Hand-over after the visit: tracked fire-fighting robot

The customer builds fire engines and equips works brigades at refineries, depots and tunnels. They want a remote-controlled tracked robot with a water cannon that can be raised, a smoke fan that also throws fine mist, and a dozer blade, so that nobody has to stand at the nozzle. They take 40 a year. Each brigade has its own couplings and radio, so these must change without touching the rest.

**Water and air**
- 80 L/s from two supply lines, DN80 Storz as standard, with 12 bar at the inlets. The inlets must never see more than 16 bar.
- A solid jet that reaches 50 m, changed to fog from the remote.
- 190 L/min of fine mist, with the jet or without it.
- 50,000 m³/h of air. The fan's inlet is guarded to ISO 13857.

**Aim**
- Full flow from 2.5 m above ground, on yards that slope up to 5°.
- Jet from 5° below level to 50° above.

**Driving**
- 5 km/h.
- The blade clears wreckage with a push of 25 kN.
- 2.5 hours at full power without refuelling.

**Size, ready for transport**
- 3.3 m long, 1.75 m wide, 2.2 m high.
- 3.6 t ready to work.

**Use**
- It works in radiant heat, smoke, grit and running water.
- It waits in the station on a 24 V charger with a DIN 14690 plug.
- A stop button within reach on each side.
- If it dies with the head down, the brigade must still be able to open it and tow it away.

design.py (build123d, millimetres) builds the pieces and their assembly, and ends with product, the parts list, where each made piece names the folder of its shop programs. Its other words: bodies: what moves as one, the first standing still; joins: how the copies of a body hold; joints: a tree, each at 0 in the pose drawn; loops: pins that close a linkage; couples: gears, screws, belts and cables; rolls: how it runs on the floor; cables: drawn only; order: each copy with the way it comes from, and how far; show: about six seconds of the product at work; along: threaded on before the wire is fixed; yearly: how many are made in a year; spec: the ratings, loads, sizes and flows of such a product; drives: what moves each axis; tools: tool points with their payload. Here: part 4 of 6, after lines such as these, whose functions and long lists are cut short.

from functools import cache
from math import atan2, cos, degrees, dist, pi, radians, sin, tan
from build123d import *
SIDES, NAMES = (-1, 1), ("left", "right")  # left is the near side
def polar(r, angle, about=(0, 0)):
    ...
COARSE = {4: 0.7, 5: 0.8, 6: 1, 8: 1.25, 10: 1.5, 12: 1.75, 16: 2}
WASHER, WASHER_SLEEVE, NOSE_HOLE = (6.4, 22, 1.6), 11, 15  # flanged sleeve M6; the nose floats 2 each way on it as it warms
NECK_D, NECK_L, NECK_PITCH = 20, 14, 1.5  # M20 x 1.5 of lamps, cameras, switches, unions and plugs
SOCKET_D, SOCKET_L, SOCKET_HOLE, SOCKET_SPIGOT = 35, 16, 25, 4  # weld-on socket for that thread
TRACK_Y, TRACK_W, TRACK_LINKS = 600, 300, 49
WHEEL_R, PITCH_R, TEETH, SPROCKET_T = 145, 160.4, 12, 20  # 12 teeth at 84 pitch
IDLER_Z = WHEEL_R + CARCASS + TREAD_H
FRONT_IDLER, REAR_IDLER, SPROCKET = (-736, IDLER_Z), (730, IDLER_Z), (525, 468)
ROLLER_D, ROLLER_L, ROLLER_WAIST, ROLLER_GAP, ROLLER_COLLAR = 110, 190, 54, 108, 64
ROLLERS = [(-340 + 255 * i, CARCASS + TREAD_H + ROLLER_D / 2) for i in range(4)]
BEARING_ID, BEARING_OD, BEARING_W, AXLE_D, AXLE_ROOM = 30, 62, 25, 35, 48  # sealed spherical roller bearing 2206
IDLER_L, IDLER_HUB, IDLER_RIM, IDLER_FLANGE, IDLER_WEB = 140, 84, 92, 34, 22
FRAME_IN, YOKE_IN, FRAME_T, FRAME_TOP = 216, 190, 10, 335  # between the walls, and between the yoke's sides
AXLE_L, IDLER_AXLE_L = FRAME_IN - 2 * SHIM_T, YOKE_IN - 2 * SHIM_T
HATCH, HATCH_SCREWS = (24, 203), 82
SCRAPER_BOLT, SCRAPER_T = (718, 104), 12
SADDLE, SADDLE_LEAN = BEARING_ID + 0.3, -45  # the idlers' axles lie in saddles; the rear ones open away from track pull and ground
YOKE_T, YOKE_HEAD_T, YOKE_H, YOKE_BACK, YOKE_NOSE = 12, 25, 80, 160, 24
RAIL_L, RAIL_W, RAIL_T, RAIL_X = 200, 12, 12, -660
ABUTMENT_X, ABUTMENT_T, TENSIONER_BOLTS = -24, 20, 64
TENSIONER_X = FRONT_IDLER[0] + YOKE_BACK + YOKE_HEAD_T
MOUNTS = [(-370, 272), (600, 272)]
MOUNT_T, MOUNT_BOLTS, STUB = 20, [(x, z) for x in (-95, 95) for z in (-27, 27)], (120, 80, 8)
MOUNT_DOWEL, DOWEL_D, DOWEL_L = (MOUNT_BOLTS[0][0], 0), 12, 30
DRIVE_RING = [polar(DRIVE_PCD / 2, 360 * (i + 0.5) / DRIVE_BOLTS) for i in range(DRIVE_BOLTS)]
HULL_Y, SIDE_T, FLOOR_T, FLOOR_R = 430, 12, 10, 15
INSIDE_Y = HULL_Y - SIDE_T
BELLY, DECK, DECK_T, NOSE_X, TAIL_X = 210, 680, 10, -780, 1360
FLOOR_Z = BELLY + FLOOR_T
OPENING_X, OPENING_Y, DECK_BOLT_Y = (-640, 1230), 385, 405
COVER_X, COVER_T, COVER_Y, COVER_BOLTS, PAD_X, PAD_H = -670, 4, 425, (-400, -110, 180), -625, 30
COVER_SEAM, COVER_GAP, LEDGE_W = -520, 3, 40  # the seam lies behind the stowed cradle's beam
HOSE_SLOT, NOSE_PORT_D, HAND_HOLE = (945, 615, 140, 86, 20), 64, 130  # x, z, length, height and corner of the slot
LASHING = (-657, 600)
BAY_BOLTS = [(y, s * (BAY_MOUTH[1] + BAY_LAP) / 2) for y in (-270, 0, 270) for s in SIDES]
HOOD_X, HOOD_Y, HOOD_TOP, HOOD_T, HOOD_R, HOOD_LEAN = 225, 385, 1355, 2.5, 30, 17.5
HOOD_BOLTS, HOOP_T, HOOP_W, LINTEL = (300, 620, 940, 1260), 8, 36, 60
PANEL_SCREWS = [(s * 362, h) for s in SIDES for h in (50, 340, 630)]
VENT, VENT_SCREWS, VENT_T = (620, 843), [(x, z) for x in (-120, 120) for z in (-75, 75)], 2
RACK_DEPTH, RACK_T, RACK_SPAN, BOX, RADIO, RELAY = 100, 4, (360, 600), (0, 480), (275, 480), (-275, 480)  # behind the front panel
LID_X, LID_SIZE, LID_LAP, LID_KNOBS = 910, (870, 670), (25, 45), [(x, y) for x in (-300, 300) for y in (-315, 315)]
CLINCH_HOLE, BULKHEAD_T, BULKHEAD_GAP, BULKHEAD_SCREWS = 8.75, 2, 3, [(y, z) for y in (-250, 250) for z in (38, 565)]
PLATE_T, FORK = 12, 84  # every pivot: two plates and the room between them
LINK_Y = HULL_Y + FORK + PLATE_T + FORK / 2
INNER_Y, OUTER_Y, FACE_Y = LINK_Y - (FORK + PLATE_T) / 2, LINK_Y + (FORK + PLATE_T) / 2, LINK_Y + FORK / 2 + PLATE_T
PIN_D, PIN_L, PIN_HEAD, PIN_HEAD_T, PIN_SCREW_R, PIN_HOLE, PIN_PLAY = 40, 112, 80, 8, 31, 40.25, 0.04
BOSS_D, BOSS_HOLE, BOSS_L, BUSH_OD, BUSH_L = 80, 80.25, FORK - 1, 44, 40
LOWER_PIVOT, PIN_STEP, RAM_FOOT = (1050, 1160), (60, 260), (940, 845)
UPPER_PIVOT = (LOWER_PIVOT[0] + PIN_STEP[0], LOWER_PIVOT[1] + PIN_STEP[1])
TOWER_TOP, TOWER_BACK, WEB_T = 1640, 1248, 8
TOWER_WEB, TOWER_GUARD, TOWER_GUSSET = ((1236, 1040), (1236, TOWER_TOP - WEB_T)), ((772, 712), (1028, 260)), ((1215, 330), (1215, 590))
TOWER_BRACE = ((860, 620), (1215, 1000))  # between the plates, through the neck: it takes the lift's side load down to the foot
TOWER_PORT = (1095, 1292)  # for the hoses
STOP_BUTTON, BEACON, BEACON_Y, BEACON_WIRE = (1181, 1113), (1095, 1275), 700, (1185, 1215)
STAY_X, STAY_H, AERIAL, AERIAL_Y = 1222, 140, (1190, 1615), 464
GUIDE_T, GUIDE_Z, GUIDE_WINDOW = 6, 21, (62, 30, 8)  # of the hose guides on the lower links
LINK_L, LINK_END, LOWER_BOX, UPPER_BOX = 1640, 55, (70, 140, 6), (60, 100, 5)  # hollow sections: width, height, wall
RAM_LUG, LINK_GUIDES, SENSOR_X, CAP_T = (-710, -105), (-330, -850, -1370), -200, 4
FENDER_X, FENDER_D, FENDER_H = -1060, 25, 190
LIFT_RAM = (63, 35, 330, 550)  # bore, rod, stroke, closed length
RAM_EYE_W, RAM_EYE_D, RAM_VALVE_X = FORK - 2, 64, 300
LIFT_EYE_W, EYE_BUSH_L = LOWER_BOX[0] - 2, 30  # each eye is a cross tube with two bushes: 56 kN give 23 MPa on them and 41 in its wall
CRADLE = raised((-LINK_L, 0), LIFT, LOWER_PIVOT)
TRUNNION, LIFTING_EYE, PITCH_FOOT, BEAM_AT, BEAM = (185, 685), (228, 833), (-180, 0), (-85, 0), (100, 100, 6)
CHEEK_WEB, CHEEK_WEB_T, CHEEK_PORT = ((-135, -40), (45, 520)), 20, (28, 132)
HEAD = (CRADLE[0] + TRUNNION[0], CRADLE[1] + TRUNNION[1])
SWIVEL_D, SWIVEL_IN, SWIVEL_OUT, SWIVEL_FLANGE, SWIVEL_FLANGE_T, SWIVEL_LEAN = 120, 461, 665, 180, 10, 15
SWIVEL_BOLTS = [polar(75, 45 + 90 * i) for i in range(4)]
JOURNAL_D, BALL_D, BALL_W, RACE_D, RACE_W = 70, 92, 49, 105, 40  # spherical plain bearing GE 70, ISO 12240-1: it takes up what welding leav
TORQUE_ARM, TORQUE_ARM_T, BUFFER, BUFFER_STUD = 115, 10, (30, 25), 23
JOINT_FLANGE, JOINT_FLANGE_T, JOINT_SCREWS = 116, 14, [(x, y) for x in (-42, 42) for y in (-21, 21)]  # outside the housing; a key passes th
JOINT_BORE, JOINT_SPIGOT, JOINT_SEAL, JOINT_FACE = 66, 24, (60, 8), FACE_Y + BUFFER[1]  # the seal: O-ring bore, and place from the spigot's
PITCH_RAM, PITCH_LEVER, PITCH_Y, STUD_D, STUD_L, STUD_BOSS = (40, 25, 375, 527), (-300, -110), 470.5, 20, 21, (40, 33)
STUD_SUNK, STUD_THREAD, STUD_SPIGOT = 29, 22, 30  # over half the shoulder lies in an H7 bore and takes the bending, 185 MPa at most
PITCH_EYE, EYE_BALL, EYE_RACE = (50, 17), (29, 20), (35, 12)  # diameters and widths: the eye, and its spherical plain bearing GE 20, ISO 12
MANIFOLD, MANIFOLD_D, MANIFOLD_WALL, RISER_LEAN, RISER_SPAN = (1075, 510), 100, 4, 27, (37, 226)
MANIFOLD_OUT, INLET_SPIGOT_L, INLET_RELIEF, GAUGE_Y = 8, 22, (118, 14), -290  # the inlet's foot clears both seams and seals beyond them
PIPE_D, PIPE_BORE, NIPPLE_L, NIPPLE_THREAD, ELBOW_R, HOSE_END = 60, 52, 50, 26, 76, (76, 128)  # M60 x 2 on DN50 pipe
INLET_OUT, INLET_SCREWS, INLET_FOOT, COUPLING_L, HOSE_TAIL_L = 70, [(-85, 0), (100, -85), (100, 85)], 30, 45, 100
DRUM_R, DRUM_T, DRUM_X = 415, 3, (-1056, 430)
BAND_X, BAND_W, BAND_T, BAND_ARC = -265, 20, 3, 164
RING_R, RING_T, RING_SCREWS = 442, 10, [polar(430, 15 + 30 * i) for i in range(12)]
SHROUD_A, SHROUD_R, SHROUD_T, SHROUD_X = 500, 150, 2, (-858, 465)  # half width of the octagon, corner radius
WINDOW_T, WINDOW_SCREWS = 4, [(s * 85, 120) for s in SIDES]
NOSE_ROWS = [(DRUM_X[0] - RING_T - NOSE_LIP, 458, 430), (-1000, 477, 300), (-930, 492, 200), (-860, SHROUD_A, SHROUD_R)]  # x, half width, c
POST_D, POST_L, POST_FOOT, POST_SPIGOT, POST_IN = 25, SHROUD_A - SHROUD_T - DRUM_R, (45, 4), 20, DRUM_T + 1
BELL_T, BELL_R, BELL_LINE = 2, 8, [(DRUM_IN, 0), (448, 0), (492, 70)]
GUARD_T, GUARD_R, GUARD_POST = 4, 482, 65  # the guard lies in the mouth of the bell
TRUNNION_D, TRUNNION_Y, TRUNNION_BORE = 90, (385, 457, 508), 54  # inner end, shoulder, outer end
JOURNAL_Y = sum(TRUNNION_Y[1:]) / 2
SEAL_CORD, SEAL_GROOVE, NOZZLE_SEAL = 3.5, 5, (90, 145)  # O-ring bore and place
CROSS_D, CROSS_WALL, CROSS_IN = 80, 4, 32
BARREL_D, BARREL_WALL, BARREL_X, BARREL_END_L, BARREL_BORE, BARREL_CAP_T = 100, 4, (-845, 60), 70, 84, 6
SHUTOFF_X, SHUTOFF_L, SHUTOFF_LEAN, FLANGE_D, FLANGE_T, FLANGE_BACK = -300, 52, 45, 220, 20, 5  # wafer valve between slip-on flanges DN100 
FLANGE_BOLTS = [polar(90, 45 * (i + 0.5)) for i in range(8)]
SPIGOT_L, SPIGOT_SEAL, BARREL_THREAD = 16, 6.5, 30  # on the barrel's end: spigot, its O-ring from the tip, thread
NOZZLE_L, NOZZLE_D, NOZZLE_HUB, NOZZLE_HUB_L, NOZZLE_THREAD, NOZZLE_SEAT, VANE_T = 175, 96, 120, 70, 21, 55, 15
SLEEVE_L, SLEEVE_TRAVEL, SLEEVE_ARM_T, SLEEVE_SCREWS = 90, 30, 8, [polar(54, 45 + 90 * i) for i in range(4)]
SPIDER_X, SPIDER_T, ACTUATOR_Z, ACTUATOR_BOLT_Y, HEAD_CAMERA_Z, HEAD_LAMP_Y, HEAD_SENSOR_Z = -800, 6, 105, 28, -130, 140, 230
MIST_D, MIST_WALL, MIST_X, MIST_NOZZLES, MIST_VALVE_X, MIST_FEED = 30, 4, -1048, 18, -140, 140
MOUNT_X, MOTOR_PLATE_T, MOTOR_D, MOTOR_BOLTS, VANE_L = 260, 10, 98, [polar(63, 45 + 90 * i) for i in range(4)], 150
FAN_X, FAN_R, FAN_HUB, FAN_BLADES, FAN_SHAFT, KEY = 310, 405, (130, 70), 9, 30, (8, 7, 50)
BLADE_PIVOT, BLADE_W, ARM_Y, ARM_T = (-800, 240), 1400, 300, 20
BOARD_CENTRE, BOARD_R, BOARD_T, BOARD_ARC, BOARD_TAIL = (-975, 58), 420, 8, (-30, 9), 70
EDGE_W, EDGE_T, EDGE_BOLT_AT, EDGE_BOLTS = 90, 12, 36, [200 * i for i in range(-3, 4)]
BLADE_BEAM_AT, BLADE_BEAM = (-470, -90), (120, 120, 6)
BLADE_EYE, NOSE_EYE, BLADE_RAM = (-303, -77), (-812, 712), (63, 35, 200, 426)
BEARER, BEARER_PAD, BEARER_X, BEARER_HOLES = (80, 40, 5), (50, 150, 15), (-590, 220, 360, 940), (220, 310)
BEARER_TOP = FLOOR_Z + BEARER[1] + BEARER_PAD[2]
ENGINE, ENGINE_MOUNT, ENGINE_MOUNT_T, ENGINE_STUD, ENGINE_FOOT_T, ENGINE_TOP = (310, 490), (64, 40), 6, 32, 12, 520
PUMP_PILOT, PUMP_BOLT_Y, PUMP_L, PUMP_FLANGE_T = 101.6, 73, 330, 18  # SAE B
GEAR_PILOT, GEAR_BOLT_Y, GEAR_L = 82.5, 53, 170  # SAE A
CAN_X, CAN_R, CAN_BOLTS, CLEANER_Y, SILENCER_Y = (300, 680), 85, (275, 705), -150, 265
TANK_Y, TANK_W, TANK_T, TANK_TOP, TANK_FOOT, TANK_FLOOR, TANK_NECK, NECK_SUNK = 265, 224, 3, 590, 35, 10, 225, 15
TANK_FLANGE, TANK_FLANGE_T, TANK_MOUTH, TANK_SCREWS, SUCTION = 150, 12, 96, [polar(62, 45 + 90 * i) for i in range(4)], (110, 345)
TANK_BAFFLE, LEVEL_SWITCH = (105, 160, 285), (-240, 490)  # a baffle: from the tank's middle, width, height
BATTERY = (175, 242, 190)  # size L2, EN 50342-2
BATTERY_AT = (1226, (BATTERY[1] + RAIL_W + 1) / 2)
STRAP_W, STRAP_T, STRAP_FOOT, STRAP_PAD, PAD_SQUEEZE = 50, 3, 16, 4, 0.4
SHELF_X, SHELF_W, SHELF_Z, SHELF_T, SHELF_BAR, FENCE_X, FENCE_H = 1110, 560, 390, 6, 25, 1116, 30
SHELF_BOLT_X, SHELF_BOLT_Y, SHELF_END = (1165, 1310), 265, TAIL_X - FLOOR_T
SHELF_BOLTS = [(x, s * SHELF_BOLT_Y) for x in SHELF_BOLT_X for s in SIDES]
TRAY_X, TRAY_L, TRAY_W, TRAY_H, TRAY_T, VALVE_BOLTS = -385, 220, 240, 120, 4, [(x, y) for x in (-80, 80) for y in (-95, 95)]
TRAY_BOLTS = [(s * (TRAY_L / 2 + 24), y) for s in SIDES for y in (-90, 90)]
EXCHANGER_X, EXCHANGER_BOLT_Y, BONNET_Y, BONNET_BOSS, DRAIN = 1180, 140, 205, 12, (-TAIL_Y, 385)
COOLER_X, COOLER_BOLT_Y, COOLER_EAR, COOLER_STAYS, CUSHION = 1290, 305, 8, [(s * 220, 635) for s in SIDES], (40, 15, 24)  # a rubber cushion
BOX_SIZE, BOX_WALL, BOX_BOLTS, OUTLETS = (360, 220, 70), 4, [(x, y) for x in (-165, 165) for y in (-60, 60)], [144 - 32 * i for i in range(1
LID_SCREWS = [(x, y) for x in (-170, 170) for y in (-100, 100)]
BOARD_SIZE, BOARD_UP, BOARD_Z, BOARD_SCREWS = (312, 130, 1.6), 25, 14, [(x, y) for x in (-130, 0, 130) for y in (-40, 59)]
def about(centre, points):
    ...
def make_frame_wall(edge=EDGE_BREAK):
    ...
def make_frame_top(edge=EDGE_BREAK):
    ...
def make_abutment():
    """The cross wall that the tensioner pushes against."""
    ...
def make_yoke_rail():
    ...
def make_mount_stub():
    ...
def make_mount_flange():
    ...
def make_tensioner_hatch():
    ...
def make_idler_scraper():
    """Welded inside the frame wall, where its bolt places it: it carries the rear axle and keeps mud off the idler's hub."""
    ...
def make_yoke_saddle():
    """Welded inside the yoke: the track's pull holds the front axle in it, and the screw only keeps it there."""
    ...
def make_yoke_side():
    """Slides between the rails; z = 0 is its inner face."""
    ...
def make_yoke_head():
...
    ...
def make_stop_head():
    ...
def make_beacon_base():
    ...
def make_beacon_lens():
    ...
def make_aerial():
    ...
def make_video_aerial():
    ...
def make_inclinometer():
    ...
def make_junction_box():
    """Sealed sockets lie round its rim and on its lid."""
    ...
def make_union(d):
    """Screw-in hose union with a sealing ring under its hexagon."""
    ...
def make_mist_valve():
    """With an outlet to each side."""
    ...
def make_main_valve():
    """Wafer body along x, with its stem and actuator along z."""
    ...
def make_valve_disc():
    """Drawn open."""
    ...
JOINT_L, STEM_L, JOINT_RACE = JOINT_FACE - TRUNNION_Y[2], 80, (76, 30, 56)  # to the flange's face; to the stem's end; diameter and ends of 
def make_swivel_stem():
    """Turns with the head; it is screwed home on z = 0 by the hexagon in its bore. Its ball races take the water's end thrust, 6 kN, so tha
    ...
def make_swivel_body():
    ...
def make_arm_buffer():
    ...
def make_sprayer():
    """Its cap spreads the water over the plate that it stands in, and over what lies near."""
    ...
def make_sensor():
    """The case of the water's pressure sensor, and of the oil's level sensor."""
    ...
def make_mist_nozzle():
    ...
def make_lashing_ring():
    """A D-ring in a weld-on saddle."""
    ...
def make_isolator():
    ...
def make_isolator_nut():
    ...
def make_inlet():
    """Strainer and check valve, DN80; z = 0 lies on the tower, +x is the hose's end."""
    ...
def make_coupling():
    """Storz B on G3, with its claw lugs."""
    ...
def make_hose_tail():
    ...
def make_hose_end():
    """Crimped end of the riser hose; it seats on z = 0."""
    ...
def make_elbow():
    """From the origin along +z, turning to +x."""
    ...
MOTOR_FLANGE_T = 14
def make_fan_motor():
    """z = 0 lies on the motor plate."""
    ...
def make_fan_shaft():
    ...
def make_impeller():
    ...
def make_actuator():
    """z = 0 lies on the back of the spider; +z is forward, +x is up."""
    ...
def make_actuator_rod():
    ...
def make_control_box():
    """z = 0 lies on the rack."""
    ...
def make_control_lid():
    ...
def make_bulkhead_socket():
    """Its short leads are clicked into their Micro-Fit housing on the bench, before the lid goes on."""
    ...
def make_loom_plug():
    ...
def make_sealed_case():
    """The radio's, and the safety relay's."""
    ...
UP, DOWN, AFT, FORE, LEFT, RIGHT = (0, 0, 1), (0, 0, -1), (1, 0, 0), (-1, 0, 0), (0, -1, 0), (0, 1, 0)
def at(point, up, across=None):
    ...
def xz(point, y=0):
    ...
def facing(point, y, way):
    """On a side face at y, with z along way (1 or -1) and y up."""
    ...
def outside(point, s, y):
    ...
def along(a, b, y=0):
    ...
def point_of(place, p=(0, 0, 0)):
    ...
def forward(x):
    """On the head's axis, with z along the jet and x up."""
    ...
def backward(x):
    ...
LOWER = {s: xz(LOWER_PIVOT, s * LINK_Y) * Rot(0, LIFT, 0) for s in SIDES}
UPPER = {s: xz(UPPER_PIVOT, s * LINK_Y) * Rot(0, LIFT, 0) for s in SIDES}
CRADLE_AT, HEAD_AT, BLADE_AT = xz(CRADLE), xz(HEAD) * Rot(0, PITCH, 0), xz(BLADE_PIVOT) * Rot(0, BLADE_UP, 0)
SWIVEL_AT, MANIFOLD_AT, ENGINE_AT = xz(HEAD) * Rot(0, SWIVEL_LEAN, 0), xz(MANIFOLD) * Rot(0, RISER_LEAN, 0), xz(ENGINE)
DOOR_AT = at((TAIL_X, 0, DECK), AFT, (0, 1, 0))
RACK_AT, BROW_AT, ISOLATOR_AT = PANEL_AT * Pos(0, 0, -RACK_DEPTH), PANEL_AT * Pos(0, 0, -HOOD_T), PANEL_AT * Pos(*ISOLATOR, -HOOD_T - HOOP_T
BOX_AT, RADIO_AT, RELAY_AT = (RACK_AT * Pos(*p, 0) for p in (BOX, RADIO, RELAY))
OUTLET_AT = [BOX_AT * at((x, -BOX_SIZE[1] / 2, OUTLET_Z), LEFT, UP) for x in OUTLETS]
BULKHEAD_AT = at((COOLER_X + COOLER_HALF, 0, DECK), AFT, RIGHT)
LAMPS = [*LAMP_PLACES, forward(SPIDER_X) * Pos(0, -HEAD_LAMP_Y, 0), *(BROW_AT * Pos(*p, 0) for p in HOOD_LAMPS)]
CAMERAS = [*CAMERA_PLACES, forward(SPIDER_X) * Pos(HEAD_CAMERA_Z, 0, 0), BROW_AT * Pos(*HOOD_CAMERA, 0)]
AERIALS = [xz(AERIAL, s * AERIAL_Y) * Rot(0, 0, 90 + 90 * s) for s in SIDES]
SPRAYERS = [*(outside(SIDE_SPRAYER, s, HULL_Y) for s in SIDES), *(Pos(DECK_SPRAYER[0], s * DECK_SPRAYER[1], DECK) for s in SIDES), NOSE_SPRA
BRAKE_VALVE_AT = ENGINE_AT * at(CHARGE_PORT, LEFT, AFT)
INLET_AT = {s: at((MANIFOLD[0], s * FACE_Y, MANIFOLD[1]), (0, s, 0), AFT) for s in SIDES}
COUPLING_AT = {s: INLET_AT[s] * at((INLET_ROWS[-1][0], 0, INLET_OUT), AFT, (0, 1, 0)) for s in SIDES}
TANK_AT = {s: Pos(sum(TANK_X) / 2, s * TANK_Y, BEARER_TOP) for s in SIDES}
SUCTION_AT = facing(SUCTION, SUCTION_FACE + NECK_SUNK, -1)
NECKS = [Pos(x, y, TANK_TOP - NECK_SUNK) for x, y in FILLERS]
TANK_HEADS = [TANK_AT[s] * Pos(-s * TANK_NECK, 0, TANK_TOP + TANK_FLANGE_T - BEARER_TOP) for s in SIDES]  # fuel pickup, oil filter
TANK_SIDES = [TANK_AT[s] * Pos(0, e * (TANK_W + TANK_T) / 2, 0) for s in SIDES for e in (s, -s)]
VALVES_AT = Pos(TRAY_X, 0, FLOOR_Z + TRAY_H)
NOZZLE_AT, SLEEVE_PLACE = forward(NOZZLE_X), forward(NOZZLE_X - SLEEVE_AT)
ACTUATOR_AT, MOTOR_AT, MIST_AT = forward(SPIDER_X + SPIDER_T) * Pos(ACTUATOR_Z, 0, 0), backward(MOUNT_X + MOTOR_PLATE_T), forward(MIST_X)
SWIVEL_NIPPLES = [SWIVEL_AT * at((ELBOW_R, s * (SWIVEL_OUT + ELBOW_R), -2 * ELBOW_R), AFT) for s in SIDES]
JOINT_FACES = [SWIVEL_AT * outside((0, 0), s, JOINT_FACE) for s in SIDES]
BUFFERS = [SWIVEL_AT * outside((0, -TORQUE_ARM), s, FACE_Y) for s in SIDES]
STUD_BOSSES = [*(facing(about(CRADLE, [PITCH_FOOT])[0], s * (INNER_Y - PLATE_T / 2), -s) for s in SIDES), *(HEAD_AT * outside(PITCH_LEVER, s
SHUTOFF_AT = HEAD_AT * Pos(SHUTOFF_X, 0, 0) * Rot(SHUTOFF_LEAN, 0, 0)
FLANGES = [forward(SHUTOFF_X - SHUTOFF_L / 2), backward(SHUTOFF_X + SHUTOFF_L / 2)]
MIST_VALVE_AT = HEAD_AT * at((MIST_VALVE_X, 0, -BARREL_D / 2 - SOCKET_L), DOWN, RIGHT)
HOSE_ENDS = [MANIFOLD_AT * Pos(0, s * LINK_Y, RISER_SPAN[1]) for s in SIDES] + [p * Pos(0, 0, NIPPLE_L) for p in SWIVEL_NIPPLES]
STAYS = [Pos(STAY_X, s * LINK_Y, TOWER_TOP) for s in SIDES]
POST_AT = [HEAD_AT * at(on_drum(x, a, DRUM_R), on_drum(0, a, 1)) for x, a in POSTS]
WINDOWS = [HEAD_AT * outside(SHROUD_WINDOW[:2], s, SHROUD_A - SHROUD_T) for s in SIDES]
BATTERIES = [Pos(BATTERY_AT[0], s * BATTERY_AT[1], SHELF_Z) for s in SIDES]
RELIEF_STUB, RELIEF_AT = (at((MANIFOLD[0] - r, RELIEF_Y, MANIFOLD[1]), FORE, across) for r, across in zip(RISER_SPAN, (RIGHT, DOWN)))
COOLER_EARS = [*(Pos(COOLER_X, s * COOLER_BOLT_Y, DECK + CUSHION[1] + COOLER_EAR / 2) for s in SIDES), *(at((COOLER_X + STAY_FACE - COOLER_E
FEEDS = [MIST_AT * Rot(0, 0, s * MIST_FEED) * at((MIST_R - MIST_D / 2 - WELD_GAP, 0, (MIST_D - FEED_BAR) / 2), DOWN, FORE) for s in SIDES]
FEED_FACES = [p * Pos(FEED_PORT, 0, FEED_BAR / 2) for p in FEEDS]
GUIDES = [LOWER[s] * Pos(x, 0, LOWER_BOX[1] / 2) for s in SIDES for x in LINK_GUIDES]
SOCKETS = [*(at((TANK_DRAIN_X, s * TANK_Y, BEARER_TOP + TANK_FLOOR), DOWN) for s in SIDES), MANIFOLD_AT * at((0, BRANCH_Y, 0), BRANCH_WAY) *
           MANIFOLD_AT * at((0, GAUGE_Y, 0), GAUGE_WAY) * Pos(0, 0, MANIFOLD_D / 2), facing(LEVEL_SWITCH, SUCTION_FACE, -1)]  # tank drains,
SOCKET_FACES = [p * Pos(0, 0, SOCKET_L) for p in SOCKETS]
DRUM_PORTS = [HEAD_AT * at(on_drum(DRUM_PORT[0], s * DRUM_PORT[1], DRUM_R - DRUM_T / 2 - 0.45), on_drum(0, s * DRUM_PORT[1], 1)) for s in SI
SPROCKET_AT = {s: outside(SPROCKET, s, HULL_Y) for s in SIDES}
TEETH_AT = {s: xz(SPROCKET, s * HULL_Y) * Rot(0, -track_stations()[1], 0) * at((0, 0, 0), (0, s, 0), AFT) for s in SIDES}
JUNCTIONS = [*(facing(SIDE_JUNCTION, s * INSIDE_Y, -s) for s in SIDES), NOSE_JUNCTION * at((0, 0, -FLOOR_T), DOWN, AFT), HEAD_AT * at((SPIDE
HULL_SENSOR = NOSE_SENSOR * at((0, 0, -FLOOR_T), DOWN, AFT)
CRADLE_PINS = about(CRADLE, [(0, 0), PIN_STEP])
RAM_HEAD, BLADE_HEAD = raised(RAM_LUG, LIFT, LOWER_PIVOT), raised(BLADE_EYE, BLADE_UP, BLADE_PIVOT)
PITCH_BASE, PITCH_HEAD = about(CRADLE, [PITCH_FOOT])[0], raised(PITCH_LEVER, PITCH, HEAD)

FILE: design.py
LIFT_RAM_AT = {s: along(RAM_FOOT, RAM_HEAD, s * LINK_Y) * Rot(180, 0, 0) for s in SIDES}
PITCH_RAM_AT = {s: along(PITCH_BASE, PITCH_HEAD, s * PITCH_Y) for s in SIDES}
BLADE_RAM_AT = along(NOSE_EYE, BLADE_HEAD) * Rot(180, 0, 0)
LIFT_OUT, PITCH_OUT, BLADE_OUT = dist(RAM_FOOT, RAM_HEAD) - LIFT_RAM[3], dist(PITCH_BASE, PITCH_HEAD) - PITCH_RAM[3], dist(NOSE_EYE, BLADE_HEAD) - BLADE_RAM[3]
RAMS = [*((LIFT_RAM_AT[s], LIFT_RAM[3] + LIFT_OUT, LIFT_EYE_W) for s in SIDES), (BLADE_RAM_AT, BLADE_RAM[3] + BLADE_OUT, RAM_EYE_W)]
EYE_BUSHES = [Pos(*point_of(p, (x, 0, 0))) * outside((0, 0), e, w / 2) for p, length, rod_eye in RAMS for x, w in ((0, RAM_EYE_W), (length, rod_eye)) for e in SIDES]
PITCH_EYES = [p * Pos(0, 0, STUD_BOSS[1] + STUD_L / 2) for p in STUD_BOSSES]
LUG_Y = (FORK + PLATE_T) / 2
FORK_FACE = FORK / 2 + PLATE_T

# Pins 1 to 10 tower and cradle, 11 and 12 lift rods, 13 and 14 blade arms, 15 and 16 blade cylinder
PINS = [facing(p, s * (INNER_Y - PLATE_T / 2), -s) if p == UPPER_PIVOT else outside(p, s, FACE_Y) for p in (LOWER_PIVOT, UPPER_PIVOT, RAM_FOOT, *CRADLE_PINS) for s in SIDES]
PINS += [LOWER[s] * outside(RAM_LUG, s, LOWER_BOX[0] / 2 + PLATE_T) for s in SIDES] + [outside(BLADE_PIVOT, s, ARM_Y + FORK_FACE) for s in SIDES]
PINS += [outside(NOSE_EYE, -1, FORK_FACE), BLADE_AT * outside(BLADE_EYE, -1, FORK_FACE)]
BOSSES = [place[s] * Pos(x, 0, 0) for place in (LOWER, UPPER) for s in SIDES for x in (0, -LINK_L)] + [BLADE_AT * Pos(0, s * ARM_Y, 0) for s in SIDES]

# Wheels 1 to 8 are the rollers, 9 to 12 the idlers
WHEELS = [(p, s, ROLLER_L) for s in SIDES for p in ROLLERS] + [(p, s, IDLER_L) for s in SIDES for p in (FRONT_IDLER, REAR_IDLER)]
WHEEL_AT = [facing(p, s * TRACK_Y, 1) for p, s, _ in WHEELS]
BEARINGS = [facing(p, s * TRACK_Y + e * (length / 2 - BEARING_W), e) for p, s, length in WHEELS[8:] for e in SIDES]
SPACERS = [p * Pos(0, 0, BEARING_W) for p in BEARINGS]
WALL_Y = FRAME_IN / 2 + FRAME_T


def through_walls(points, y=WALL_Y):
    return [facing(p, s * TRACK_Y + e * y, e) for s in SIDES for p in points for e in SIDES]


def slant(angle):
    x, z = polar(1, angle)
    return x, 0, z


def axle_ends(point, s, length, angle):
    return [at((point[0], s * TRACK_Y + e * length / 2, point[1]), (0, e, 0), slant(angle)) for e in SIDES]


def copies(places, piece):
    return [place * piece for place in places]


if __name__ == "__main__":
    assembly = Compound(children=[
        Pos(0, 0, 0) * make_hull_floor(),  # Hull floor-1
        *copies([Pos(0, s * (HULL_Y - SIDE_T / 2), 0) for s in SIDES], make_hull_side()),  # Hull side
        Pos(0, 0, DECK) * make_deck_frame(),  # Deck frame-1
        *copies([Pos(x, 0, FLOOR_Z + BEARER[1] / 2) for x in BEARER_X], make_bearer()),  # Bearer
        *copies([Pos(x, s * TANK_Y, BEARER_TOP) for x in BEARER_X for s in SIDES], make_bearer_pad()),  # Bearer pad
        *copies([Pos(x, 0, FLOOR_Z) for x, _ in MOUNTS], make_hull_rib()),  # Hull rib
        *copies([Pos(0, s * SHELF_BOLT_Y, SHELF_Z - SHELF_T - SHELF_BAR / 2) for s in SIDES], make_shelf_bearer()),  # Shelf bearer
        *copies([Pos(0, s * ARM_Y + e * LUG_Y, 0) for s in SIDES for e in SIDES], make_blade_lug()),  # Blade lug
        *copies([Pos(0, s * LUG_Y, 0) for s in SIDES], make_nose_lug()),  # Nose lug
        *copies([outside(LASHING, s, HULL_Y) for s in SIDES], make_lashing_ring()),  # Lashing ring
        *copies([Pos(0, s * INNER_Y, 0) for s in SIDES], make_tower_inner()),  # Tower inner plate
        *copies([Pos(0, s * OUTER_Y, 0) for s in SIDES], make_tower_outer()),  # Tower outer plate
        *copies([along(*TOWER_WEB, s * LINK_Y) for s in SIDES], make_tower_web()),  # Tower web
        *copies([along(*TOWER_GUARD, s * y) for y in (HULL_Y + FORK / 2, LINK_Y) for s in SIDES], make_tower_guard()),  # Tower guard
        *copies([along(*TOWER_GUSSET, s * y) for y in (HULL_Y + FORK / 2, LINK_Y) for s in SIDES], make_tower_gusset()),  # Tower gusset
        *copies([along(*TOWER_BRACE, s * LINK_Y) for s in SIDES], make_tower_brace()),  # Tower brace
        *copies([Pos(0, s * LINK_Y, TOWER_TOP) for s in SIDES], make_tower_cap()),  # Tower cap
        *copies([xz(BEACON, s * BEACON_Y) * Rot(0, 0, 90 - 90 * s) for s in SIDES], make_beacon_shelf()),  # Beacon shelf
        *copies(AERIALS, make_aerial_shelf()),  # Aerial shelf
        *copies(STAYS, make_hose_stay()),  # Hose stay
        *copies([*(p * at((0, 0, STAY_H), AFT) for p in STAYS), *(outside(p, s, INNER_Y) for p in (TOWER_PORT, *about(CRADLE, [CHEEK_PORT])) for s in SIDES)], make_hose_grommet()),  # Hose grommet
        *copies([outside(p, s, y) for s in SIDES for p, y in ((STOP_BUTTON, INNER_Y), (BEACON_WIRE, INNER_Y), (BEACON_WIRE, OUTER_Y))], make_cable_grommet()),  # Cable grommet
        NOSE_PORT * Pos(0, 0, -FLOOR_T / 2) * make_nose_grommet(),  # Nose grommet-1
        *copies([outside(HOSE_SLOT[:2], s, HULL_Y - SIDE_T / 2) for s in SIDES], make_slot_trim()),  # Slot trim
        MANIFOLD_AT * make_manifold(),  # Manifold-1
        *copies([outside(MANIFOLD, s, FACE_Y + MANIFOLD_OUT) for s in SIDES], make_inlet_spigot()),  # Inlet spigot
        *copies([*(MANIFOLD_AT * Pos(0, s * LINK_Y, RISER_SPAN[0]) * Rot(0, 0, 90) for s in SIDES), RELIEF_STUB], make_riser()),  # Riser

        *copies([Pos(0, s * TRACK_Y + e * (FRAME_IN + FRAME_T) / 2, 0) for s in SIDES for e in (-s, s)], make_frame_wall()),  # Frame wall
        *copies([Pos(0, s * TRACK_Y, FRAME_TOP) for s in SIDES], make_frame_top()),  # Frame top
        *copies([Pos(ABUTMENT_X, s * TRACK_Y, IDLER_Z) for s in SIDES], make_abutment()),  # Abutment
        *copies([Pos(RAIL_X, s * TRACK_Y + e * (FRAME_IN - RAIL_W) / 2, IDLER_Z + h * (YOKE_H + RAIL_T + 1) / 2) for s in SIDES for e in (-s, s) for h in SIDES], make_yoke_rail()),  # Yoke rail
        *copies([outside(p, s, (HULL_Y + MOUNT_T + TRACK_Y - WALL_Y) / 2) for s in SIDES for p in MOUNTS], make_mount_stub()),  # Mount stub
        *copies([xz(p, s * (HULL_Y + MOUNT_T / 2)) for s in SIDES for p in MOUNTS], make_mount_flange()),  # Mount flange
        *copies([facing(p, s * INSIDE_Y, -s) for s in SIDES for mount in MOUNTS for p in about(mount, MOUNT_BOLTS)], make_hex_bolt(16, 30)),  # Frame bolt
        *copies([outside(p, s, INSIDE_Y) for s in SIDES for p in about(MOUNT_DOWEL, MOUNTS)], make_frame_dowel()),  # Frame dowel
        *copies([xz(HATCH, s * (TRACK_Y + WALL_Y + COVER_T / 2)) for s in SIDES], make_tensioner_hatch()),  # Tensioner hatch
        *copies([outside(HATCH, s, TRACK_Y + WALL_Y + COVER_T) * Pos(e * HATCH_SCREWS / 2, 0, 0) for s in SIDES for e in SIDES], make_hex_bolt(8, 12)),  # Hatch bolt
        *copies(WHEEL_AT[:8], make_roller()),  # Roller
        *copies(WHEEL_AT[:8], make_roller_axle()),  # Roller axle
        *copies(WHEEL_AT[8:], make_idler()),  # Idler
        *copies(WHEEL_AT[8::2], make_front_axle()),  # Front axle
        *copies(WHEEL_AT[9::2], make_rear_axle()),  # Rear axle
        *copies(BEARINGS, make_bearing_inner()),  # Bearing inner ring
        *copies(BEARINGS, make_bearing_outer()),  # Bearing outer ring
        *copies(SPACERS[0:2] + SPACERS[4:6], make_yoke_spacer()),  # Yoke spacer
        *copies(SPACERS[2:4] + SPACERS[6:8], make_idler_spacer()),  # Idler spacer
        *copies([p * Pos(0, 0, SPACER_L[i // 2 % 2]) for i, p in enumerate(SPACERS)], make_shim_ring()),  # Shim ring
        *copies([p for s in SIDES for roller in ROLLERS for p in axle_ends(roller, s, AXLE_L, SADDLE_LEAN)], make_roller_shim()),  # Roller shim
        *copies([p for s in SIDES for p in axle_ends(FRONT_IDLER, s, IDLER_AXLE_L, 180) + axle_ends(REAR_IDLER, s, AXLE_L, SADDLE_LEAN)], make_idler_shim()),  # Idler shim
        *copies(through_walls([*ROLLERS, REAR_IDLER]), make_hex_bolt(16, 30)),  # Axle bolt
        *copies([xz(REAR_IDLER, s * TRACK_Y + e * (FRAME_IN - SCRAPER_T) / 2) for s in SIDES for e in SIDES], make_idler_scraper()),  # Idler scraper
        *copies(through_walls([SCRAPER_BOLT]), make_hex_bolt(12, 25)),  # Scraper bolt
        *copies([at((FRONT_IDLER[0], s * TRACK_Y + e * YOKE_IN / 2, IDLER_Z), (0, e, 0), AFT) for s in SIDES for e in SIDES], make_yoke_side()),  # Yoke side
        *copies([xz(FRONT_IDLER, s * TRACK_Y + e * (YOKE_IN - SCRAPER_T) / 2) for s in SIDES for e in SIDES], make_yoke_saddle()),  # Yoke saddle
        *copies([Pos(TENSIONER_X - YOKE_HEAD_T, s * TRACK_Y, IDLER_Z) for s in SIDES], make_yoke_head()),  # Yoke head
        *copies(through_walls([FRONT_IDLER], YOKE_IN / 2 + YOKE_T), make_sunk_screw(30)),  # Yoke screw
        *copies([at((TENSIONER_X, s * TRACK_Y, IDLER_Z), AFT, (0, 1, 0)) for s in SIDES], make_tensioner()),  # Tensioner
        *copies([at((TENSIONER_X - YOKE_HEAD_T, s * TRACK_Y, IDLER_Z), FORE) for s in SIDES], make_hex_bolt(12, 45)),  # Yoke bolt
        *copies([at((ABUTMENT_X + ABUTMENT_T, s * TRACK_Y + e * TENSIONER_BOLTS / 2, IDLER_Z), AFT) for s in SIDES for e in SIDES], make_cap_screw(10, 35)),  # Tensioner screw
        *copies(SPROCKET_AT.values(), make_drive_motor()),  # Final drive motor
        *copies(TEETH_AT.values(), make_drive_hub()),  # Final drive hub
        *copies([SPROCKET_AT[s] * Pos(x, y, -SIDE_T) * Rot(180, 0, 0) for s in SIDES for x, y in DRIVE_RING], make_cap_screw(12, 30)),  # Drive screw
        *copies([TEETH_AT[s] * Pos(0, 0, SPROCKET_SEAT + SPROCKET_T / 2) for s in SIDES], make_sprocket()),  # Sprocket
        *copies([TEETH_AT[s] * Pos(x, y, SPROCKET_SEAT + SPROCKET_T) for s in SIDES for x, y in DRIVE_RING], make_cap_screw(12, 40)),  # Sprocket screw
        *copies([Pos(0, s * TRACK_Y, 0) for s in SIDES], make_track()),  # Track

        *copies([Pos(x + ENGINE[0], y, BEARER_TOP) for x, y in ENGINE_FEET], make_engine_mount()),  # Engine mount
        *copies([Pos(x, s * y, BEARER_TOP + ENGINE_MOUNT_T) for x in BEARER_X[2:] for s in SIDES for y in BEARER_HOLES], make_cap_screw(12, 20)),  # Mount screw
        ENGINE_AT * make_engine(),  # Diesel engine-1
        *copies([ENGINE_AT * Pos(x, y, ENGINE_FOOT_Z + ENGINE_FOOT_T) for x, y in ENGINE_FEET], make_nut(12)),  # Engine nut
        ENGINE_AT * make_travel_pump(),  # Travel pump-1
        *copies([ENGINE_AT * at((-PUMP_FLANGE_T, s * PUMP_BOLT_Y, 0), FORE) for s in SIDES], make_hex_bolt(12, 40)),  # Pump bolt
        ENGINE_AT * Pos(-PUMP_L, 0, 0) * make_gear_pump(),  # Gear pump-1
        *copies([ENGINE_AT * at((-PUMP_L - PUMP_FLANGE_T, s * GEAR_BOLT_Y, 0), FORE) for s in SIDES], make_cap_screw(10, 35)),  # Gear pump screw
        BRAKE_VALVE_AT * make_brake_valve(),  # Brake valve-1
        ENGINE_AT * Pos(0, CLEANER_Y, ENGINE_TOP) * make_air_cleaner(),  # Air cleaner-1
        ENGINE_AT * Pos(0, SILENCER_Y, ENGINE_TOP) * make_silencer(),  # Silencer-1
        *copies([ENGINE_AT * Pos(x, y, ENGINE_TOP + 5) for x, y in CAN_HOLES], make_hex_bolt(8, 20)),  # Rail bolt
        Pos(COOLER_X, 0, DECK) * make_cooler(),  # Cooler-1
        *copies([p * Rot(a, 0, 0) for p in COOLER_EARS for a in (0, 180)], make_cooler_cushion()),  # Cooler cushion
        *copies([p * Pos(0, 0, COOLER_EAR / 2 + CUSHION[1]) for p in COOLER_EARS[:2]], make_hex_bolt(10, 50)),  # Cooler bolt
        *copies([p * Pos(0, 0, COOLER_EAR / 2 + CUSHION[1]) for p in COOLER_EARS[2:]], make_hex_bolt(10, 45)),  # Stay bolt
        BULKHEAD_AT * make_cooler_bulkhead(),  # Cooler bulkhead-1
        *copies([BULKHEAD_AT * Pos(x, y, BULKHEAD_T) for x, y in BULKHEAD_SCREWS], make_button_screw(6, 12)),  # Bulkhead screw
        Pos(EXCHANGER_X, 0, FLOOR_Z) * make_exchanger(),  # Heat exchanger-1
        *copies([at((EXCHANGER_X, s * EXCHANGER_BOLT_Y, BELLY), DOWN) for s in SIDES], make_hex_bolt(8, 25)),  # Exchanger bolt
        *copies([at((x, y, FLOOR_Z + BONNET_BOSS), DOWN) for x, y in BONNETS], make_drain_valve()),  # Drain valve
        RELIEF_AT * make_relief_valve(),  # Relief valve-1
        SOCKET_FACES[2] * make_union(NECK_D),  # Water union-1
        SOCKET_FACES[3] * make_sensor(),  # Pressure sensor-1
        *copies(SPRAYERS, make_sprayer()),  # Sprayer
        *copies([TANK_AT[s] * Rot(0, 0, 90 + 90 * s) for s in SIDES], make_tank_shell()),  # Tank shell
        *copies(TANK_SIDES[:3], make_tank_side()),  # Tank side
        TANK_SIDES[3] * make_suction_side(),  # Suction side-1
        *copies([p * Pos(0, 0, -TANK_FLANGE_T) for p in TANK_HEADS], make_tank_flange()),  # Tank flange
        *copies(TANK_AT.values(), make_tank_floor()),  # Tank floor
        *copies([TANK_AT[1] * Rot(0, 0, a) * Pos(TANK_BAFFLE[0], 0, TANK_FLOOR + TANK_T) for a in (0, 180)], make_tank_baffle()),  # Tank baffle
        SUCTION_AT * make_suction_boss(),  # Suction boss-1
        *copies([*NECKS, *SWIVEL_NIPPLES], make_pipe_nipple()),  # Pipe nipple
        *copies(SOCKETS, make_pipe_socket()),  # Pipe socket
        *copies(SOCKET_FACES[:2], make_drain_plug()),  # Drain plug
        *copies([p * Pos(0, 0, NIPPLE_L) for p in NECKS], make_filler_cap()),  # Filler cap
        SUCTION_AT * Pos(0, 0, NIPPLE_L) * make_suction_strainer(),  # Suction strainer-1
        SOCKET_FACES[4] * make_sensor(),  # Level sensor-1
        TANK_HEADS[0] * make_fuel_pickup(),  # Fuel pickup-1
        TANK_HEADS[1] * make_oil_filter(),  # Oil filter-1
        *copies([p * Pos(x, y, 10) for p in TANK_HEADS for x, y in TANK_SCREWS], make_button_screw(8, 20)),  # Tank head screw
        *copies([Pos(x, s * y, BEARER_TOP + TANK_T) for s in SIDES for x in BEARER_X[:2] for y in BEARER_HOLES], make_hex_bolt(12, 16)),  # Tank bolt
        Pos(0, 0, SHELF_Z) * make_battery_shelf(),  # Battery shelf-1
        Pos(FENCE_X, 0, SHELF_Z) * make_strap_fence(),  # Strap fence-1
        *copies([Pos(BATTERY_AT[0], 2 * i * BATTERY_AT[1], SHELF_Z + RAIL_T / 2) for i in (-1, 0, 1)], make_battery_stop()),  # Battery stop
        *copies([Pos(x, y, SHELF_Z) for x, y in SHELF_BOLTS], make_hex_bolt(8, 20)),  # Shelf bolt
        *copies(BATTERIES, make_battery()),  # Battery
        *copies(BATTERIES, make_battery_strap()),  # Battery strap
        *copies([p * Pos(0, 0, BATTERY[2] - PAD_SQUEEZE) for p in BATTERIES], make_strap_pad()),  # Strap pad
        *copies([p * Pos(STRAP_BOLT, 0, STRAP_T) for p in BATTERIES], make_hex_bolt(8, 12)),  # Strap bolt
        BAY_PLACE * make_battery_hatch(),  # Battery hatch-1
        *copies([BAY_PLACE * Pos(x, y, COVER_T) for x, y in BAY_BOLTS], make_hex_bolt(8, 12)),  # Tail bolt
        CHARGER_PLACE * make_charging_socket(),  # Charging socket-1
        Pos(TRAY_X, 0, FLOOR_Z) * make_valve_tray(),  # Valve tray-1
        *copies([Pos(TRAY_X + x, y, FLOOR_Z + TRAY_T) for x, y in TRAY_BOLTS], make_hex_bolt(8, 12)),  # Tray bolt
        VALVES_AT * make_valve_bank(),  # Valve bank-1
        *copies([VALVES_AT * Pos(x, y, 10) for x, y in VALVE_BOLTS], make_hex_bolt(8, 25)),  # Valve bolt
        *copies([VALVES_AT * at((x, y, -TRAY_T), DOWN) for x, y in VALVE_BOLTS], make_nut(8)),  # Valve nut

        Pos(0, 0, DECK) * make_deck_cover(),  # Deck cover-1
        Pos(0, 0, DECK) * make_front_cover(),  # Front cover-1
        Pos(COVER_SEAM, 0, DECK - COVER_T / 2) * make_cover_ledge(),  # Cover ledge-1
        *copies([Pos(x, s * DECK_BOLT_Y, DECK + COVER_T) for x in COVER_BOLTS for s in SIDES], make_button_screw(8, 16)),  # Deck screw
        *copies([Pos(x, y, DECK) for x, y in FILLERS], make_hand_hole_plug()),  # Hand hole plug
        *copies([Pos(PAD_X, s * DECK_BOLT_Y, DECK + COVER_T) for s in SIDES], make_stowing_pad()),  # Stowing pad

        Pos(0, 0, 0) * make_hood(),  # Hood-1
        *copies([Pos(x, s * DECK_BOLT_Y, DECK + HOOD_T) for x in HOOD_BOLTS for s in SIDES], make_button_screw(8, 16)),  # Hood screw
        PANEL_AT * Pos(0, 0, -HOOD_T) * make_front_hoop(),  # Front hoop-1
        DOOR_AT * Pos(0, 0, -HOOD_T) * make_rear_hoop(),  # Rear hoop-1
        PANEL_AT * make_front_panel(),  # Front panel-1
        DOOR_AT * make_rear_door(),  # Rear door-1
        *copies([place * Pos(x, y, 0) for place in (PANEL_AT, DOOR_AT) for x, y in PANEL_SCREWS], make_button_screw(8, 12)),  # Panel screw
        *copies([outside(VENT, s, HOOD_Y) for s in SIDES], make_vent_plate()),  # Vent plate
        *copies([*(facing(p, s * (HOOD_Y - HOOD_T), -s) for s in SIDES for p in about(VENT, VENT_SCREWS)), *(at((LID_X + x, y, HOOD_TOP - HOOD_T), DOWN) for x, y in LID_KNOBS)], make_clinch_nut()),  # Clinch nut
        *copies([outside(p, s, HOOD_Y + VENT_T) for s in SIDES for p in about(VENT, VENT_SCREWS)], make_button_screw(6, 12)),  # Vent screw
        Pos(LID_X, 0, HOOD_TOP) * make_hood_lid(),  # Hood lid-1
        *copies([Pos(LID_X + x, y, HOOD_TOP + VENT_T) for x, y in LID_KNOBS], make_lid_knob()),  # Lid knob
        RACK_AT * make_equipment_rack(),  # Equipment rack-1
        ISOLATOR_AT * make_isolator_bracket(),  # Isolator bracket-1
        *copies(BRACKET_PLACES, make_button_screw(8, 12)),  # Bracket screw
        ISOLATOR_AT * make_isolator(),  # Isolator-1
        ISOLATOR_AT * make_isolator_nut(),  # Isolator nut-1
        BOX_AT * make_control_box(),  # Control box-1
        BOX_AT * Pos(0, 0, BOX_SIZE[2]) * make_control_lid(),  # Control lid-1
        *copies([BOX_AT * Pos(x, y, BOX_SIZE[2] + BOX_WALL) for x, y in LID_SCREWS], make_cap_screw(4, 16)),  # Lid screw
        BOX_AT * Pos(0, BOARD_UP, BOARD_Z) * make_controller_board(),  # Controller board-1
        *copies([BOX_AT * Pos(x, y + BOARD_UP, BOARD_Z + BOARD_SIZE[2]) for x, y in BOARD_SCREWS], make_cap_screw(4, 10)),  # Board screw
        *copies(OUTLET_AT, make_bulkhead_socket()),  # Bulkhead socket
        *copies(OUTLET_AT, make_loom_plug()),  # Loom plug
        RADIO_AT * make_sealed_case(),  # Radio receiver-1
        RELAY_AT * make_sealed_case(),  # Safety relay-1
        *copies(JUNCTIONS, make_junction_box()),  # Junction box
        *copies([RACK_AT * at((x, y, -RACK_T), DOWN) for x, y in RACK_SCREWS], make_button_screw(6, 16)),  # Box screw
        *copies(LAMPS, make_lamp()),  # Lamp
        *copies(LAMPS, make_lamp_lens()),  # Lamp lens
        *copies(CAMERAS, make_camera()),  # Camera
        *copies([outside(STOP_BUTTON, s, FACE_Y) for s in SIDES], make_stop_station()),  # Stop station
        *copies([outside(STOP_BUTTON, s, FACE_Y) for s in SIDES], make_stop_head()),  # Stop button
        *copies([xz(BEACON, s * BEACON_Y) for s in SIDES], make_beacon_base()),  # Beacon sounder
        *copies([xz(BEACON, s * BEACON_Y) for s in SIDES], make_beacon_lens()),  # Beacon lens
        AERIALS[0] * make_aerial(),  # Aerial-1
        AERIALS[1] * make_video_aerial(),  # Video aerial-1
        *copies(INLET_AT.values(), make_inlet()),  # Inlet strainer
        *copies([INLET_AT[s] * Pos(0, 0, MANIFOLD_OUT + INLET_SPIGOT_L - SPIGOT_SEAL) for s in SIDES], make_o_ring(NOZZLE_SEAL[0])),  # Inlet O-ring
        *copies([INLET_AT[s] * Pos(x, y, INLET_FOOT) for s in SIDES for x, y in INLET_SCREWS], make_cap_screw(10, 40)),  # Inlet screw
        *copies(COUPLING_AT.values(), make_coupling()),  # Hose coupling
        *copies(COUPLING_AT.values(), make_hose_tail()),  # Coupling tail
        *copies(HOSE_ENDS, make_hose_end()),  # Hose end

        *copies(LOWER.values(), make_lower_link()),  # Lower link
        *copies(UPPER.values(), make_upper_link()),  # Upper link
        *copies([UPPER[s] * Pos(FENDER_X, 0, UPPER_BOX[1] / 2) for s in SIDES], make_hose_fender()),  # Hose fender
        *copies([LOWER[s] * Pos(-LINK_L / 2 + e * (LINK_L / 2 + LINK_END + CAP_T / 2), 0, 0) for s in SIDES for e in SIDES], make_lower_cap()),  # Lower cap
        *copies([UPPER[s] * Pos(-LINK_L / 2 + e * (LINK_L / 2 + LINK_END + CAP_T / 2), 0, 0) for s in SIDES for e in SIDES], make_upper_cap()),  # Upper cap
        *copies([LOWER[s] * xz(RAM_LUG, e * (LOWER_BOX[0] + PLATE_T) / 2) for s in SIDES for e in SIDES], make_ram_lug()),  # Cylinder lug
        *copies(GUIDES, make_hose_guide()),  # Hose guide
        *copies([p * at((0, 0, GUIDE_Z), AFT, RIGHT) for p in GUIDES], make_guide_trim()),  # Guide trim
        *copies([p * Rot(90, 0, 0) for p in BOSSES], make_pivot_boss()),  # Pivot boss
        *copies([p * outside((0, 0), e, BOSS_L / 2) for p in BOSSES for e in SIDES], make_bush(BUSH_L)),  # Pivot bush
        *copies(PINS, make_pivot_pin()),  # Pivot pin
        *copies([p * Pos(e * PIN_SCREW_R, 0, PIN_HEAD_T) for p in PINS for e in SIDES], make_button_screw(8, 20)),  # Pin screw
        *copies([p * Pos(0, 0, PIN_HEAD_T) for p in PINS], make_grease_nipple()),  # Grease nipple
        *copies([*(LOWER[s] * at((SENSOR_X, 0, -LOWER_BOX[1] / 2), DOWN) for s in SIDES), backward(SPIDER_X + SPIDER_T) * Pos(HEAD_SENSOR_Z, 0, 0), HULL_SENSOR], make_inclinometer()),  # Inclinometer
        *copies(LIFT_RAM_AT.values(), make_lift_barrel()),  # Lift cylinder
        *copies([LIFT_RAM_AT[s] * Pos(LIFT_OUT, 0, 0) for s in SIDES], make_lift_rod()),  # Lift rod
        *copies(EYE_BUSHES, make_bush(EYE_BUSH_L)),  # Eye bush

        *copies([CRADLE_AT * Pos(0, s * INNER_Y, 0) for s in SIDES], make_inner_cheek()),  # Inner cheek
        *copies([CRADLE_AT * Pos(0, s * OUTER_Y, 0) for s in SIDES], make_outer_cheek()),  # Outer cheek
        *copies([CRADLE_AT * along(*CHEEK_WEB, s * LINK_Y) for s in SIDES], make_cheek_web()),  # Cheek web
        CRADLE_AT * xz(BEAM_AT) * make_cradle_beam(),  # Cradle beam-1
        *copies(STUD_BOSSES, make_stud_boss()),  # Stud boss
        *copies([p * Pos(0, 0, STUD_BOSS[1] - STUD_SUNK) for p in STUD_BOSSES], make_shoulder_screw()),  # Shoulder screw
        *copies(PITCH_RAM_AT.values(), make_pitch_barrel()),  # Pitch cylinder
        *copies([PITCH_RAM_AT[s] * Pos(PITCH_OUT, 0, 0) for s in SIDES], make_pitch_rod()),  # Pitch rod
        *copies(PITCH_EYES, make_ball(STUD_D, *EYE_BALL)),  # Eye ball
        *copies(PITCH_EYES, make_race(EYE_BALL[0], *EYE_RACE)),  # Eye race
        *copies([outside(HEAD, s, SWIVEL_IN) for s in SIDES], make_swivel_housing()),  # Swivel housing
        *copies([outside(HEAD, s, JOURNAL_Y) for s in SIDES], make_ball(JOURNAL_D, BALL_D, BALL_W)),  # Trunnion ball
        *copies([outside(HEAD, s, JOURNAL_Y) for s in SIDES], make_race(BALL_D, RACE_D, RACE_W)),  # Trunnion race
        *copies([outside(HEAD, s, TRUNNION_Y[2]) for s in SIDES], make_swivel_stem()),  # Swivel stem
        *copies([p * Pos(0, 0, -JOINT_L) for p in JOINT_FACES], make_swivel_body()),  # Swivel body
        *copies(JOINT_FACES, make_torque_arm()),  # Torque arm
        *copies([facing(HEAD, s * SWIVEL_OUT, -s) for s in SIDES], make_swivel_spigot()),  # Swivel spigot
        *copies([p * Pos(0, 0, JOINT_SEAL[1] - JOINT_SPIGOT) for p in JOINT_FACES], make_o_ring(JOINT_SEAL[0])),  # Swivel O-ring
        *copies([p * Pos(x, y, TORQUE_ARM_T) for p in JOINT_FACES for x, y in JOINT_SCREWS], make_cap_screw(10, 20)),  # Joint screw
        *copies(BUFFERS, make_arm_buffer()),  # Arm buffer
        *copies([p * Pos(0, 0, BUFFER[1] + TORQUE_ARM_T) for p in BUFFERS], make_nut(8)),  # Arm nut
        *copies([SWIVEL_AT * outside((0, 0), s, FACE_Y) for s in SIDES], make_swivel_flange()),  # Swivel flange
        *copies([SWIVEL_AT * outside(p, s, FACE_Y + SWIVEL_FLANGE_T) for s in SIDES for p in SWIVEL_BOLTS], make_cap_screw(12, 25)),  # Swivel screw
        *copies([SWIVEL_AT * p for s in SIDES for p in (at((0, s * SWIVEL_OUT, 0), (0, s, 0), DOWN), at((0, s * (SWIVEL_OUT + ELBOW_R), -ELBOW_R), DOWN, AFT))], make_elbow()),  # Elbow

        HEAD_AT * make_drum(),  # Drum-1
        *copies([forward(DRUM_X[0]), backward(DRUM_X[1])], make_drum_ring()),  # Drum ring
        *copies([HEAD_AT * Pos(BAND_X, 0, 0) * Rot(a - BAND_ARC / 2, 0, 0) for a in (0, 180)], make_drum_band()),  # Drum band
        *copies([HEAD_AT * Pos(0, s * (DRUM_R + PLATE_T / 2), 0) for s in SIDES], make_pitch_lever()),  # Pitch lever
        *copies([outside(HEAD, s, TRUNNION_Y[1]) for s in SIDES], make_trunnion()),  # Trunnion
        *copies([HEAD_AT * outside((0, 0), s, CROSS_IN) for s in SIDES], make_cross_pipe()),  # Cross pipe
        HEAD_AT * make_barrel(),  # Barrel-1
        HEAD_AT * make_barrel_tee(),  # Barrel tee-1
        *copies(FLANGES, make_barrel_flange()),  # Barrel flange
        SHUTOFF_AT * make_main_valve(),  # Main valve-1
        SHUTOFF_AT * make_valve_disc(),  # Valve disc-1
        *copies([FLANGES[0] * Pos(x, y, FLANGE_T) for x, y in FLANGE_BOLTS], make_hex_bolt(16, 120)),  # Flange bolt
        *copies([FLANGES[1] * Pos(x, -y, FLANGE_T) for x, y in FLANGE_BOLTS], make_nut(16)),  # Flange nut
        backward(BARREL_X[1]) * make_barrel_cap(),  # Barrel cap-1
        forward(BARREL_X[0]) * make_barrel_end(),  # Barrel end-1
        HEAD_AT * Pos(SPIDER_X, 0, 0) * make_front_spider(),  # Front spider-1
        HEAD_AT * Pos(MOUNT_X, 0, 0) * make_motor_plate(),  # Motor plate-1
        *copies([HEAD_AT * Pos(MOUNT_X, 0, 0) * Rot(90 * i, 0, 0) for i in range(4)], make_guide_vane()),  # Guide vane
        MIST_AT * make_mist_ring(),  # Mist ring-1
        *copies([MIST_AT * Pos(x, y, MIST_D / 2) for x, y in MIST_PLACES], make_mist_nozzle()),  # Mist nozzle
        *copies(FEEDS, make_mist_feed()),  # Mist feed
        *copies(FEED_FACES, make_union(NECK_D)),  # Mist union
        MIST_VALVE_AT * Pos(0, 0, -SOCKET_L) * make_mist_socket(),  # Mist socket-1
        MIST_VALVE_AT * make_mist_valve(),  # Mist valve-1
        *copies(DRUM_PORTS, make_drum_grommet()),  # Drum grommet
        *copies(POST_AT, make_shroud_post()),  # Shroud post
        HEAD_AT * make_shroud(),  # Shroud-1
        *copies(WINDOWS, make_window_frame()),  # Window frame
        *copies([p * Pos(x, y, SHROUD_T) for p in WINDOWS for x, y in WINDOW_SCREWS], make_button_screw(6, 12)),  # Window screw
        *copies([p * Pos(0, 0, POST_L + SHROUD_T) for p in POST_AT], make_button_screw(8, 16)),  # Shroud screw
        forward(NOSE_ROWS[-1][0]) * make_nose(),  # Nose-1
        *copies([forward(NOSE_ROWS[0][0]) * Pos(x, y, 0) for x, y in RING_SCREWS], make_nose_washer()),  # Nose washer
        *copies([forward(NOSE_ROWS[0][0]) * Pos(x, y, WASHER[2]) for x, y in RING_SCREWS], make_button_screw(6, 20)),  # Nose screw
        backward(DRUM_X[1] + RING_T) * make_inlet_bell(),  # Inlet bell-1
        *copies([backward(DRUM_X[1] + RING_T + BELL_T) * Pos(x, y, 0) for x, y in RING_SCREWS], make_guard_post()),  # Guard post
        backward(DRUM_X[1] + RING_T + BELL_T + GUARD_POST) * make_fan_guard(),  # Fan guard-1
        *copies([backward(DRUM_X[1] + RING_T + BELL_T + GUARD_POST + GUARD_T) * Pos(x, y, 0) for x, y in RING_SCREWS], make_button_screw(6, 16)),  # Guard screw
        MOTOR_AT * make_fan_motor(),  # Fan motor-1
        MOTOR_AT * make_fan_shaft(),  # Fan shaft-1
        *copies([MOTOR_AT * Pos(x, y, MOTOR_FLANGE_T) for x, y in MOTOR_BOLTS], make_hex_bolt(10, 25)),  # Motor bolt
        backward(FAN_X + FAN_HUB[1] / 2) * make_fan_key(),  # Fan key-1
        backward(FAN_X) * make_impeller(),  # Impeller-1
        backward(FAN_X + FAN_HUB[1]) * make_fan_washer(),  # Fan washer-1
        backward(FAN_X + FAN_HUB[1] + 5) * make_hex_bolt(10, 25),  # Fan bolt-1
        NOZZLE_AT * make_nozzle(),  # Nozzle-1
        *copies([NOZZLE_AT * Pos(0, 0, z) for z in (NOZZLE_SEAT - VANE_T - SPIGOT_SEAL, NOZZLE_SEAL[1])], make_o_ring(NOZZLE_SEAL[0])),  # Nozzle O-ring
        NOZZLE_AT * Pos(0, 0, NOZZLE_SEAT - VANE_T) * make_flow_vane(),  # Flow vane-1
        NOZZLE_AT * Pos(0, 0, NOZZLE_SEAT) * make_baffle(),  # Baffle-1
        NOZZLE_AT * at((0, 0, NOZZLE_SEAT - VANE_T), DOWN) * make_hex_bolt(12, 35),  # Baffle bolt-1
        SLEEVE_PLACE * make_pattern_sleeve(),  # Pattern sleeve-1
        SLEEVE_PLACE * make_sleeve_arm(),  # Sleeve arm-1
        *copies([SLEEVE_PLACE * at((x, y, -SLEEVE_ARM_T), DOWN) for x, y in SLEEVE_SCREWS], make_cap_screw(5, 16)),  # Sleeve screw
        ACTUATOR_AT * make_actuator(),  # Pattern actuator-1
        ACTUATOR_AT * make_actuator_rod(),  # Actuator rod-1
        *copies([ACTUATOR_AT * Pos(0, s * ACTUATOR_BOLT_Y, SPIDER_T) for s in SIDES], make_cap_screw(6, 20)),  # Actuator screw
        SLEEVE_PLACE * Pos(ACTUATOR_Z, 0, 0) * make_nut(10),  # Actuator nut-1

        BLADE_AT * make_mouldboard(),  # Mouldboard-1
        BLADE_AT * EDGE_PLACE * make_cutting_edge(),  # Cutting edge-1
        *copies([BLADE_AT * EDGE_PLACE * Pos(EDGE_BOLT_AT, y, EDGE_T) for y in EDGE_BOLTS], make_sunk_screw(40)),  # Edge screw
        *copies([BLADE_AT * EDGE_PLACE * at((EDGE_BOLT_AT, y, -BOARD_T), DOWN) for y in EDGE_BOLTS], make_nut(12)),  # Edge nut
        *copies([BLADE_AT * Pos(0, s * (BOARD_HALF + PLATE_T / 2), 0) for s in SIDES], make_blade_end()),  # Blade end
        *copies([BLADE_AT * Pos(0, s * ARM_Y, 0) for s in SIDES], make_blade_arm()),  # Blade arm
        *copies([BLADE_AT * Pos(0, s * LUG_Y, 0) for s in SIDES], make_blade_rib()),  # Blade rib
        BLADE_AT * xz(BLADE_BEAM_AT) * make_blade_beam(),  # Blade beam-1
        BLADE_RAM_AT * make_blade_barrel(),  # Blade cylinder-1
        BLADE_RAM_AT * Pos(BLADE_OUT, 0, 0) * make_blade_rod(),  # Blade rod-1
    ])


# ---------------------------------------------------------------- product
RED, DARK, GREY, WHITE = "#b01e23 paint", "#33363a paint", "#55595f paint", "#f2f2ee paint"
S235, S355, STAINLESS, ALUMINIUM = "mild steel S235", "structural steel S355", "stainless steel 304", "aluminium 6061-T6"


def made(material, finish, *names, **more):
    return {name: {"folder": name.lower().replace(" ", "_"), "material": material, "finish": finish, **more} for name in names}


def standard(size, *names):
    return {name: {"bought": size} for name in names}


def unit(name, material, finish, grams, *threads):
    return {"bought": name, "material": material, "finish": finish, "grams": grams, **({"threads": list(threads)} if threads else {})}


def female(d, a, b, pitch=None):
    return {"male": False, "d": d, "pitch": pitch or COARSE[d], "from": list(a), "to": list(b)}


def male(d, a, b, pitch=None):
    return {**female(d, a, b, pitch), "male": True}


def taps(d, points, z0, z1):
    return [female(d, (x, y, z0), (x, y, z1)) for x, y in points]


def stud(d, z0, z1, pitch=None):
    return male(d, (0, 0, z0), (0, 0, z1), pitch)


def ram(size):
    eyes = "cross-tube eyes bored 44 H7" if size[0] > 50 else "flat eyes bored 35 M7, with circlips and grease nipples"
    return "welded hydraulic cylinder {}/{} x {} with load-holding valve and {}, 180 bar".format(*size[:3], eyes)


NECK = stud(NECK_D, 0, -NECK_L, NECK_PITCH)
